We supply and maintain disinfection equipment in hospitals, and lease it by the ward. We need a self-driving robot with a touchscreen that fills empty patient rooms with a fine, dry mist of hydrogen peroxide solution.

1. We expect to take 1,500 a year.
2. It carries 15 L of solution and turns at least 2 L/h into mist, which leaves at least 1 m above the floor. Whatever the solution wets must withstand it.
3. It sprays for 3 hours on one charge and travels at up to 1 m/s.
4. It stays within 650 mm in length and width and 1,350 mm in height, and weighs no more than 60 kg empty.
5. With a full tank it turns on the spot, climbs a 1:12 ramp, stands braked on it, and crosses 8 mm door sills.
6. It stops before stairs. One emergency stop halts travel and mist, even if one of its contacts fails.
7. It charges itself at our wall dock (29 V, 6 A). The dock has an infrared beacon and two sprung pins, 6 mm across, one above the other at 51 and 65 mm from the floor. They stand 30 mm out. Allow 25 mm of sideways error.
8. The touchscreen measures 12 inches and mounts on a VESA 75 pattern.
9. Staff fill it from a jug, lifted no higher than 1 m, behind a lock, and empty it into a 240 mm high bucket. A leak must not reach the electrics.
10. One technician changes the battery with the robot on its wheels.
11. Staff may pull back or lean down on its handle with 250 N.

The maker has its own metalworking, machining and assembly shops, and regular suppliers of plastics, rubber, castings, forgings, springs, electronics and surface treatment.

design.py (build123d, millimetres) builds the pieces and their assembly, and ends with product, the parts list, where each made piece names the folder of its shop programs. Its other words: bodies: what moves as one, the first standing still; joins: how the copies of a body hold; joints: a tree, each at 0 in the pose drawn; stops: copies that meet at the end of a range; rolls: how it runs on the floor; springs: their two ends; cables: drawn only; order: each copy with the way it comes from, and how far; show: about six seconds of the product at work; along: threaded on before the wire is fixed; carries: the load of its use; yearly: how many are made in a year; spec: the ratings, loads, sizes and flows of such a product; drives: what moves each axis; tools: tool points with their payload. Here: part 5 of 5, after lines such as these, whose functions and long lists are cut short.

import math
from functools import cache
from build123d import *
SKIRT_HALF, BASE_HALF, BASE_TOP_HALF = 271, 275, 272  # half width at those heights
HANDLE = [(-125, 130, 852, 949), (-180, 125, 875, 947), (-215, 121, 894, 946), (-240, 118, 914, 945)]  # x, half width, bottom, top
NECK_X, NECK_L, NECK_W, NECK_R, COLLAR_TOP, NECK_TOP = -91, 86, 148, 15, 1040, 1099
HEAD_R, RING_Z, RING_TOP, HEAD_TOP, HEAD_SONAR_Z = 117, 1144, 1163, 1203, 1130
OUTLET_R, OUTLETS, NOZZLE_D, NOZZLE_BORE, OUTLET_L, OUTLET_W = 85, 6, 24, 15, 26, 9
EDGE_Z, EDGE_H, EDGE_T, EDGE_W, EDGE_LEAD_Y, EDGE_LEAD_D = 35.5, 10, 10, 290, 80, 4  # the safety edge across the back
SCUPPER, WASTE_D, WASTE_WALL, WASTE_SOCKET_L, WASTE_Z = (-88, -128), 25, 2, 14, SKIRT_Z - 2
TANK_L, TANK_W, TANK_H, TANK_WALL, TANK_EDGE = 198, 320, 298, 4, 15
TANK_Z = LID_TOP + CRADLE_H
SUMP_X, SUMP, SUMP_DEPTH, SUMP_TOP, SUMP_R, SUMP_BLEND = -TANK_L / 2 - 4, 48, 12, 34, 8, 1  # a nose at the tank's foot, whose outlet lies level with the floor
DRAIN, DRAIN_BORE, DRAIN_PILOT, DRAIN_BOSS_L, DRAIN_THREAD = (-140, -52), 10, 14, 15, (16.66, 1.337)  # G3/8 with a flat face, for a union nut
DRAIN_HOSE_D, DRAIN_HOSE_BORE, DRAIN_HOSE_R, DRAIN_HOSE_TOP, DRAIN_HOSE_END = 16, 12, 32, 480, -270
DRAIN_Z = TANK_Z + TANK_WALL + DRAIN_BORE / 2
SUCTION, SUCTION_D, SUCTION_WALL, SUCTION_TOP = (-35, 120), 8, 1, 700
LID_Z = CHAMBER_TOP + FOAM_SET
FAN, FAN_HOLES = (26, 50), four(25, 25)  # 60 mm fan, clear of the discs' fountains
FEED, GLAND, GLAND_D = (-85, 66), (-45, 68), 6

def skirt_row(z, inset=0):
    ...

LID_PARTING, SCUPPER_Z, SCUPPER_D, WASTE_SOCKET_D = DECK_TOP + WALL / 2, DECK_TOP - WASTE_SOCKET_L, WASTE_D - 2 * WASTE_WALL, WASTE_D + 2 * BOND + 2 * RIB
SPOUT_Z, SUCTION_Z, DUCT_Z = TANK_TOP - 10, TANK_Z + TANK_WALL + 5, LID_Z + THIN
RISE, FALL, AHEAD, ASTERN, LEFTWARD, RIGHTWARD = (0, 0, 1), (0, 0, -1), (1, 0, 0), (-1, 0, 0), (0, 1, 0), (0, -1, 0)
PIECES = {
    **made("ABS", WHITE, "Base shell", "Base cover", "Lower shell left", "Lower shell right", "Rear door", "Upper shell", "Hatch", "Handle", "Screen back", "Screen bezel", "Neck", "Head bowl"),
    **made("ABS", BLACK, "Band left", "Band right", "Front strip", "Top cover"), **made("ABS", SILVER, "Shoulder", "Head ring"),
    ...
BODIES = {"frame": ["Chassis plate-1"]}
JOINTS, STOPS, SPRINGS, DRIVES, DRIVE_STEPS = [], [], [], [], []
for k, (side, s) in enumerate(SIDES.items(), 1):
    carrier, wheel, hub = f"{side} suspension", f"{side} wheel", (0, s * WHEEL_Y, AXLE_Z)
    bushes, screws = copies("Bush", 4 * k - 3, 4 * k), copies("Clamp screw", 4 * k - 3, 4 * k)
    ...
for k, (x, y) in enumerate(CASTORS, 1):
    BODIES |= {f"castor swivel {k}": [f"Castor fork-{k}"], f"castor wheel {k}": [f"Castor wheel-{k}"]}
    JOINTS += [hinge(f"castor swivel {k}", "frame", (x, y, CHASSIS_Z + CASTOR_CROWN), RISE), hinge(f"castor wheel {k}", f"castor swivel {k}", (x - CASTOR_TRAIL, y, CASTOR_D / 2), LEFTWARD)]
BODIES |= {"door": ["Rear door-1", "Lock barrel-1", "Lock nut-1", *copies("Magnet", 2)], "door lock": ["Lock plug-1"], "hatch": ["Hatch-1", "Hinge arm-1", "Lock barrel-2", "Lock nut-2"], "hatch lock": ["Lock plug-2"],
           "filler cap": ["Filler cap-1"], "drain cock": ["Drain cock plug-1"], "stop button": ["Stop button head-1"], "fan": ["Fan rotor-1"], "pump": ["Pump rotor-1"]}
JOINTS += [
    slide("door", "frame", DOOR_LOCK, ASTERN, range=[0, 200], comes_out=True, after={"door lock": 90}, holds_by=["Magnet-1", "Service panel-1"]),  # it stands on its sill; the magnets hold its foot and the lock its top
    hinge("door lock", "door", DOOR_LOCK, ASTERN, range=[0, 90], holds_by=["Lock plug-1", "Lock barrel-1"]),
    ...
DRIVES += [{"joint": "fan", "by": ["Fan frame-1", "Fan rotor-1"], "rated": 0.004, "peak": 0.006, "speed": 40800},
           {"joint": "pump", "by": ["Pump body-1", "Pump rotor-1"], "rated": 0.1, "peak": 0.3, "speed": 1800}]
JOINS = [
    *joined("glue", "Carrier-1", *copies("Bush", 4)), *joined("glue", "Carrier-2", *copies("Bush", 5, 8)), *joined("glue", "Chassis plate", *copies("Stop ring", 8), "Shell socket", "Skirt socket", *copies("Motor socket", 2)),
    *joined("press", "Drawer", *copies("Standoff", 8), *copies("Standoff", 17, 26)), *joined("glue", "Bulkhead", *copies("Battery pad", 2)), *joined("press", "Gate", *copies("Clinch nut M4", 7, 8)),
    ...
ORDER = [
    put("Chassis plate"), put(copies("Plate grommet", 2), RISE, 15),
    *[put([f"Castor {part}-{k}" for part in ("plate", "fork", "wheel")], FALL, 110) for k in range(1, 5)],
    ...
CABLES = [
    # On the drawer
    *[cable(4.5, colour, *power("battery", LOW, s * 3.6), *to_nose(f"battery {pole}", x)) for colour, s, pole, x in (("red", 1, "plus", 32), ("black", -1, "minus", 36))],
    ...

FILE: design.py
product = {
    "name": "Mist disinfection robot, 15 L",
    "yearly": 1500,
    "pieces": PIECES,
    "bodies": BODIES,
    "joins": JOINS,
    "joints": JOINTS,
    "stops": STOPS,
    "springs": SPRINGS,
    "drives": DRIVES,
    "rolls": {"along": list(AHEAD), "wheels": [["left wheel", "Tyre-1"], ["right wheel", "Tyre-2"], *[[f"castor wheel {k}", f"Castor wheel-{k}"] for k in range(1, 5)]]},
    "tools": [{"on": "Tank-1", "at": [0, 0, TANK_Z + TANK_H / 2], "payload_kg": 15}],
    "carries": [{"on": ["Tank-1"], "newtons": 150}],
    "cables": CABLES,
    "order": ORDER,
    "show": [
        {"light": True, "move": {"fan": 720, "pump": 180}, "seconds": 0.5},
        {"move": {"roll": 600, "fan": 3600, "pump": 900}, "seconds": 2},
        {"move": {"roll": 700, "left suspension": 8, "right suspension": 8, "fan": 4320, "pump": 1080}, "seconds": 0.4},
        {"move": {"roll": 800, "left suspension": 0, "right suspension": 0, "fan": 5040, "pump": 1260}, "seconds": 0.5},
        {"move": {"roll": 700, **{f"castor swivel {k}": 180 for k in range(1, 5)}, "fan": 6120, "pump": 1530}, "seconds": 0.8},
        {"move": {"roll": 0, "fan": 9000, "pump": 2250}, "seconds": 2},
    ],
    "spec": {
        "size": [round(BASE_HALF + skirt_row(EDGE_Z)[1] + EDGE_T), 2 * BASE_HALF, HEAD_TOP],
        "grams": 50000,
        "volts": 24, "watts": 240, "run_hours": 3,
        "mates": [["Screen back-1", "VESA 75"]],
        "loads": [{"on": "Handle-1", "newtons": 250, "way": list(way), "at": [HANDLE[-1][0] + 10, 0, HANDLE[-1][3]]} for way in (ASTERN, FALL)],
        "flows": [
            {"of": "air", "bar": 0.001, "in": [FAN[0] + 20, FAN[1], LID_Z - 10], "out": [NECK_X + OUTLET_R, 0, HEAD_TOP - 7], "bore": 12},
            {"of": "water", "bar": 0.2, "in": [*SUCTION, SUCTION_Z + 3], "out": [*FEED, LID_Z + 3], "bore": 4},
            {"of": "water", "bar": 0.03, "in": [SUMP_X + 2, DRAIN[1], DRAIN_Z], "out": [DRAIN_HOSE_END + 20, 0, DRAIN_Z], "open": {"drain cock": 90}, "shut": {"drain cock": 0}, "bore": 8},
            {"of": "water", "bar": 0.001, "in": [*SCUPPER, SCUPPER_Z], "out": [*SCUPPER, WASTE_Z + 3], "bore": 18},
        ],
    },
}
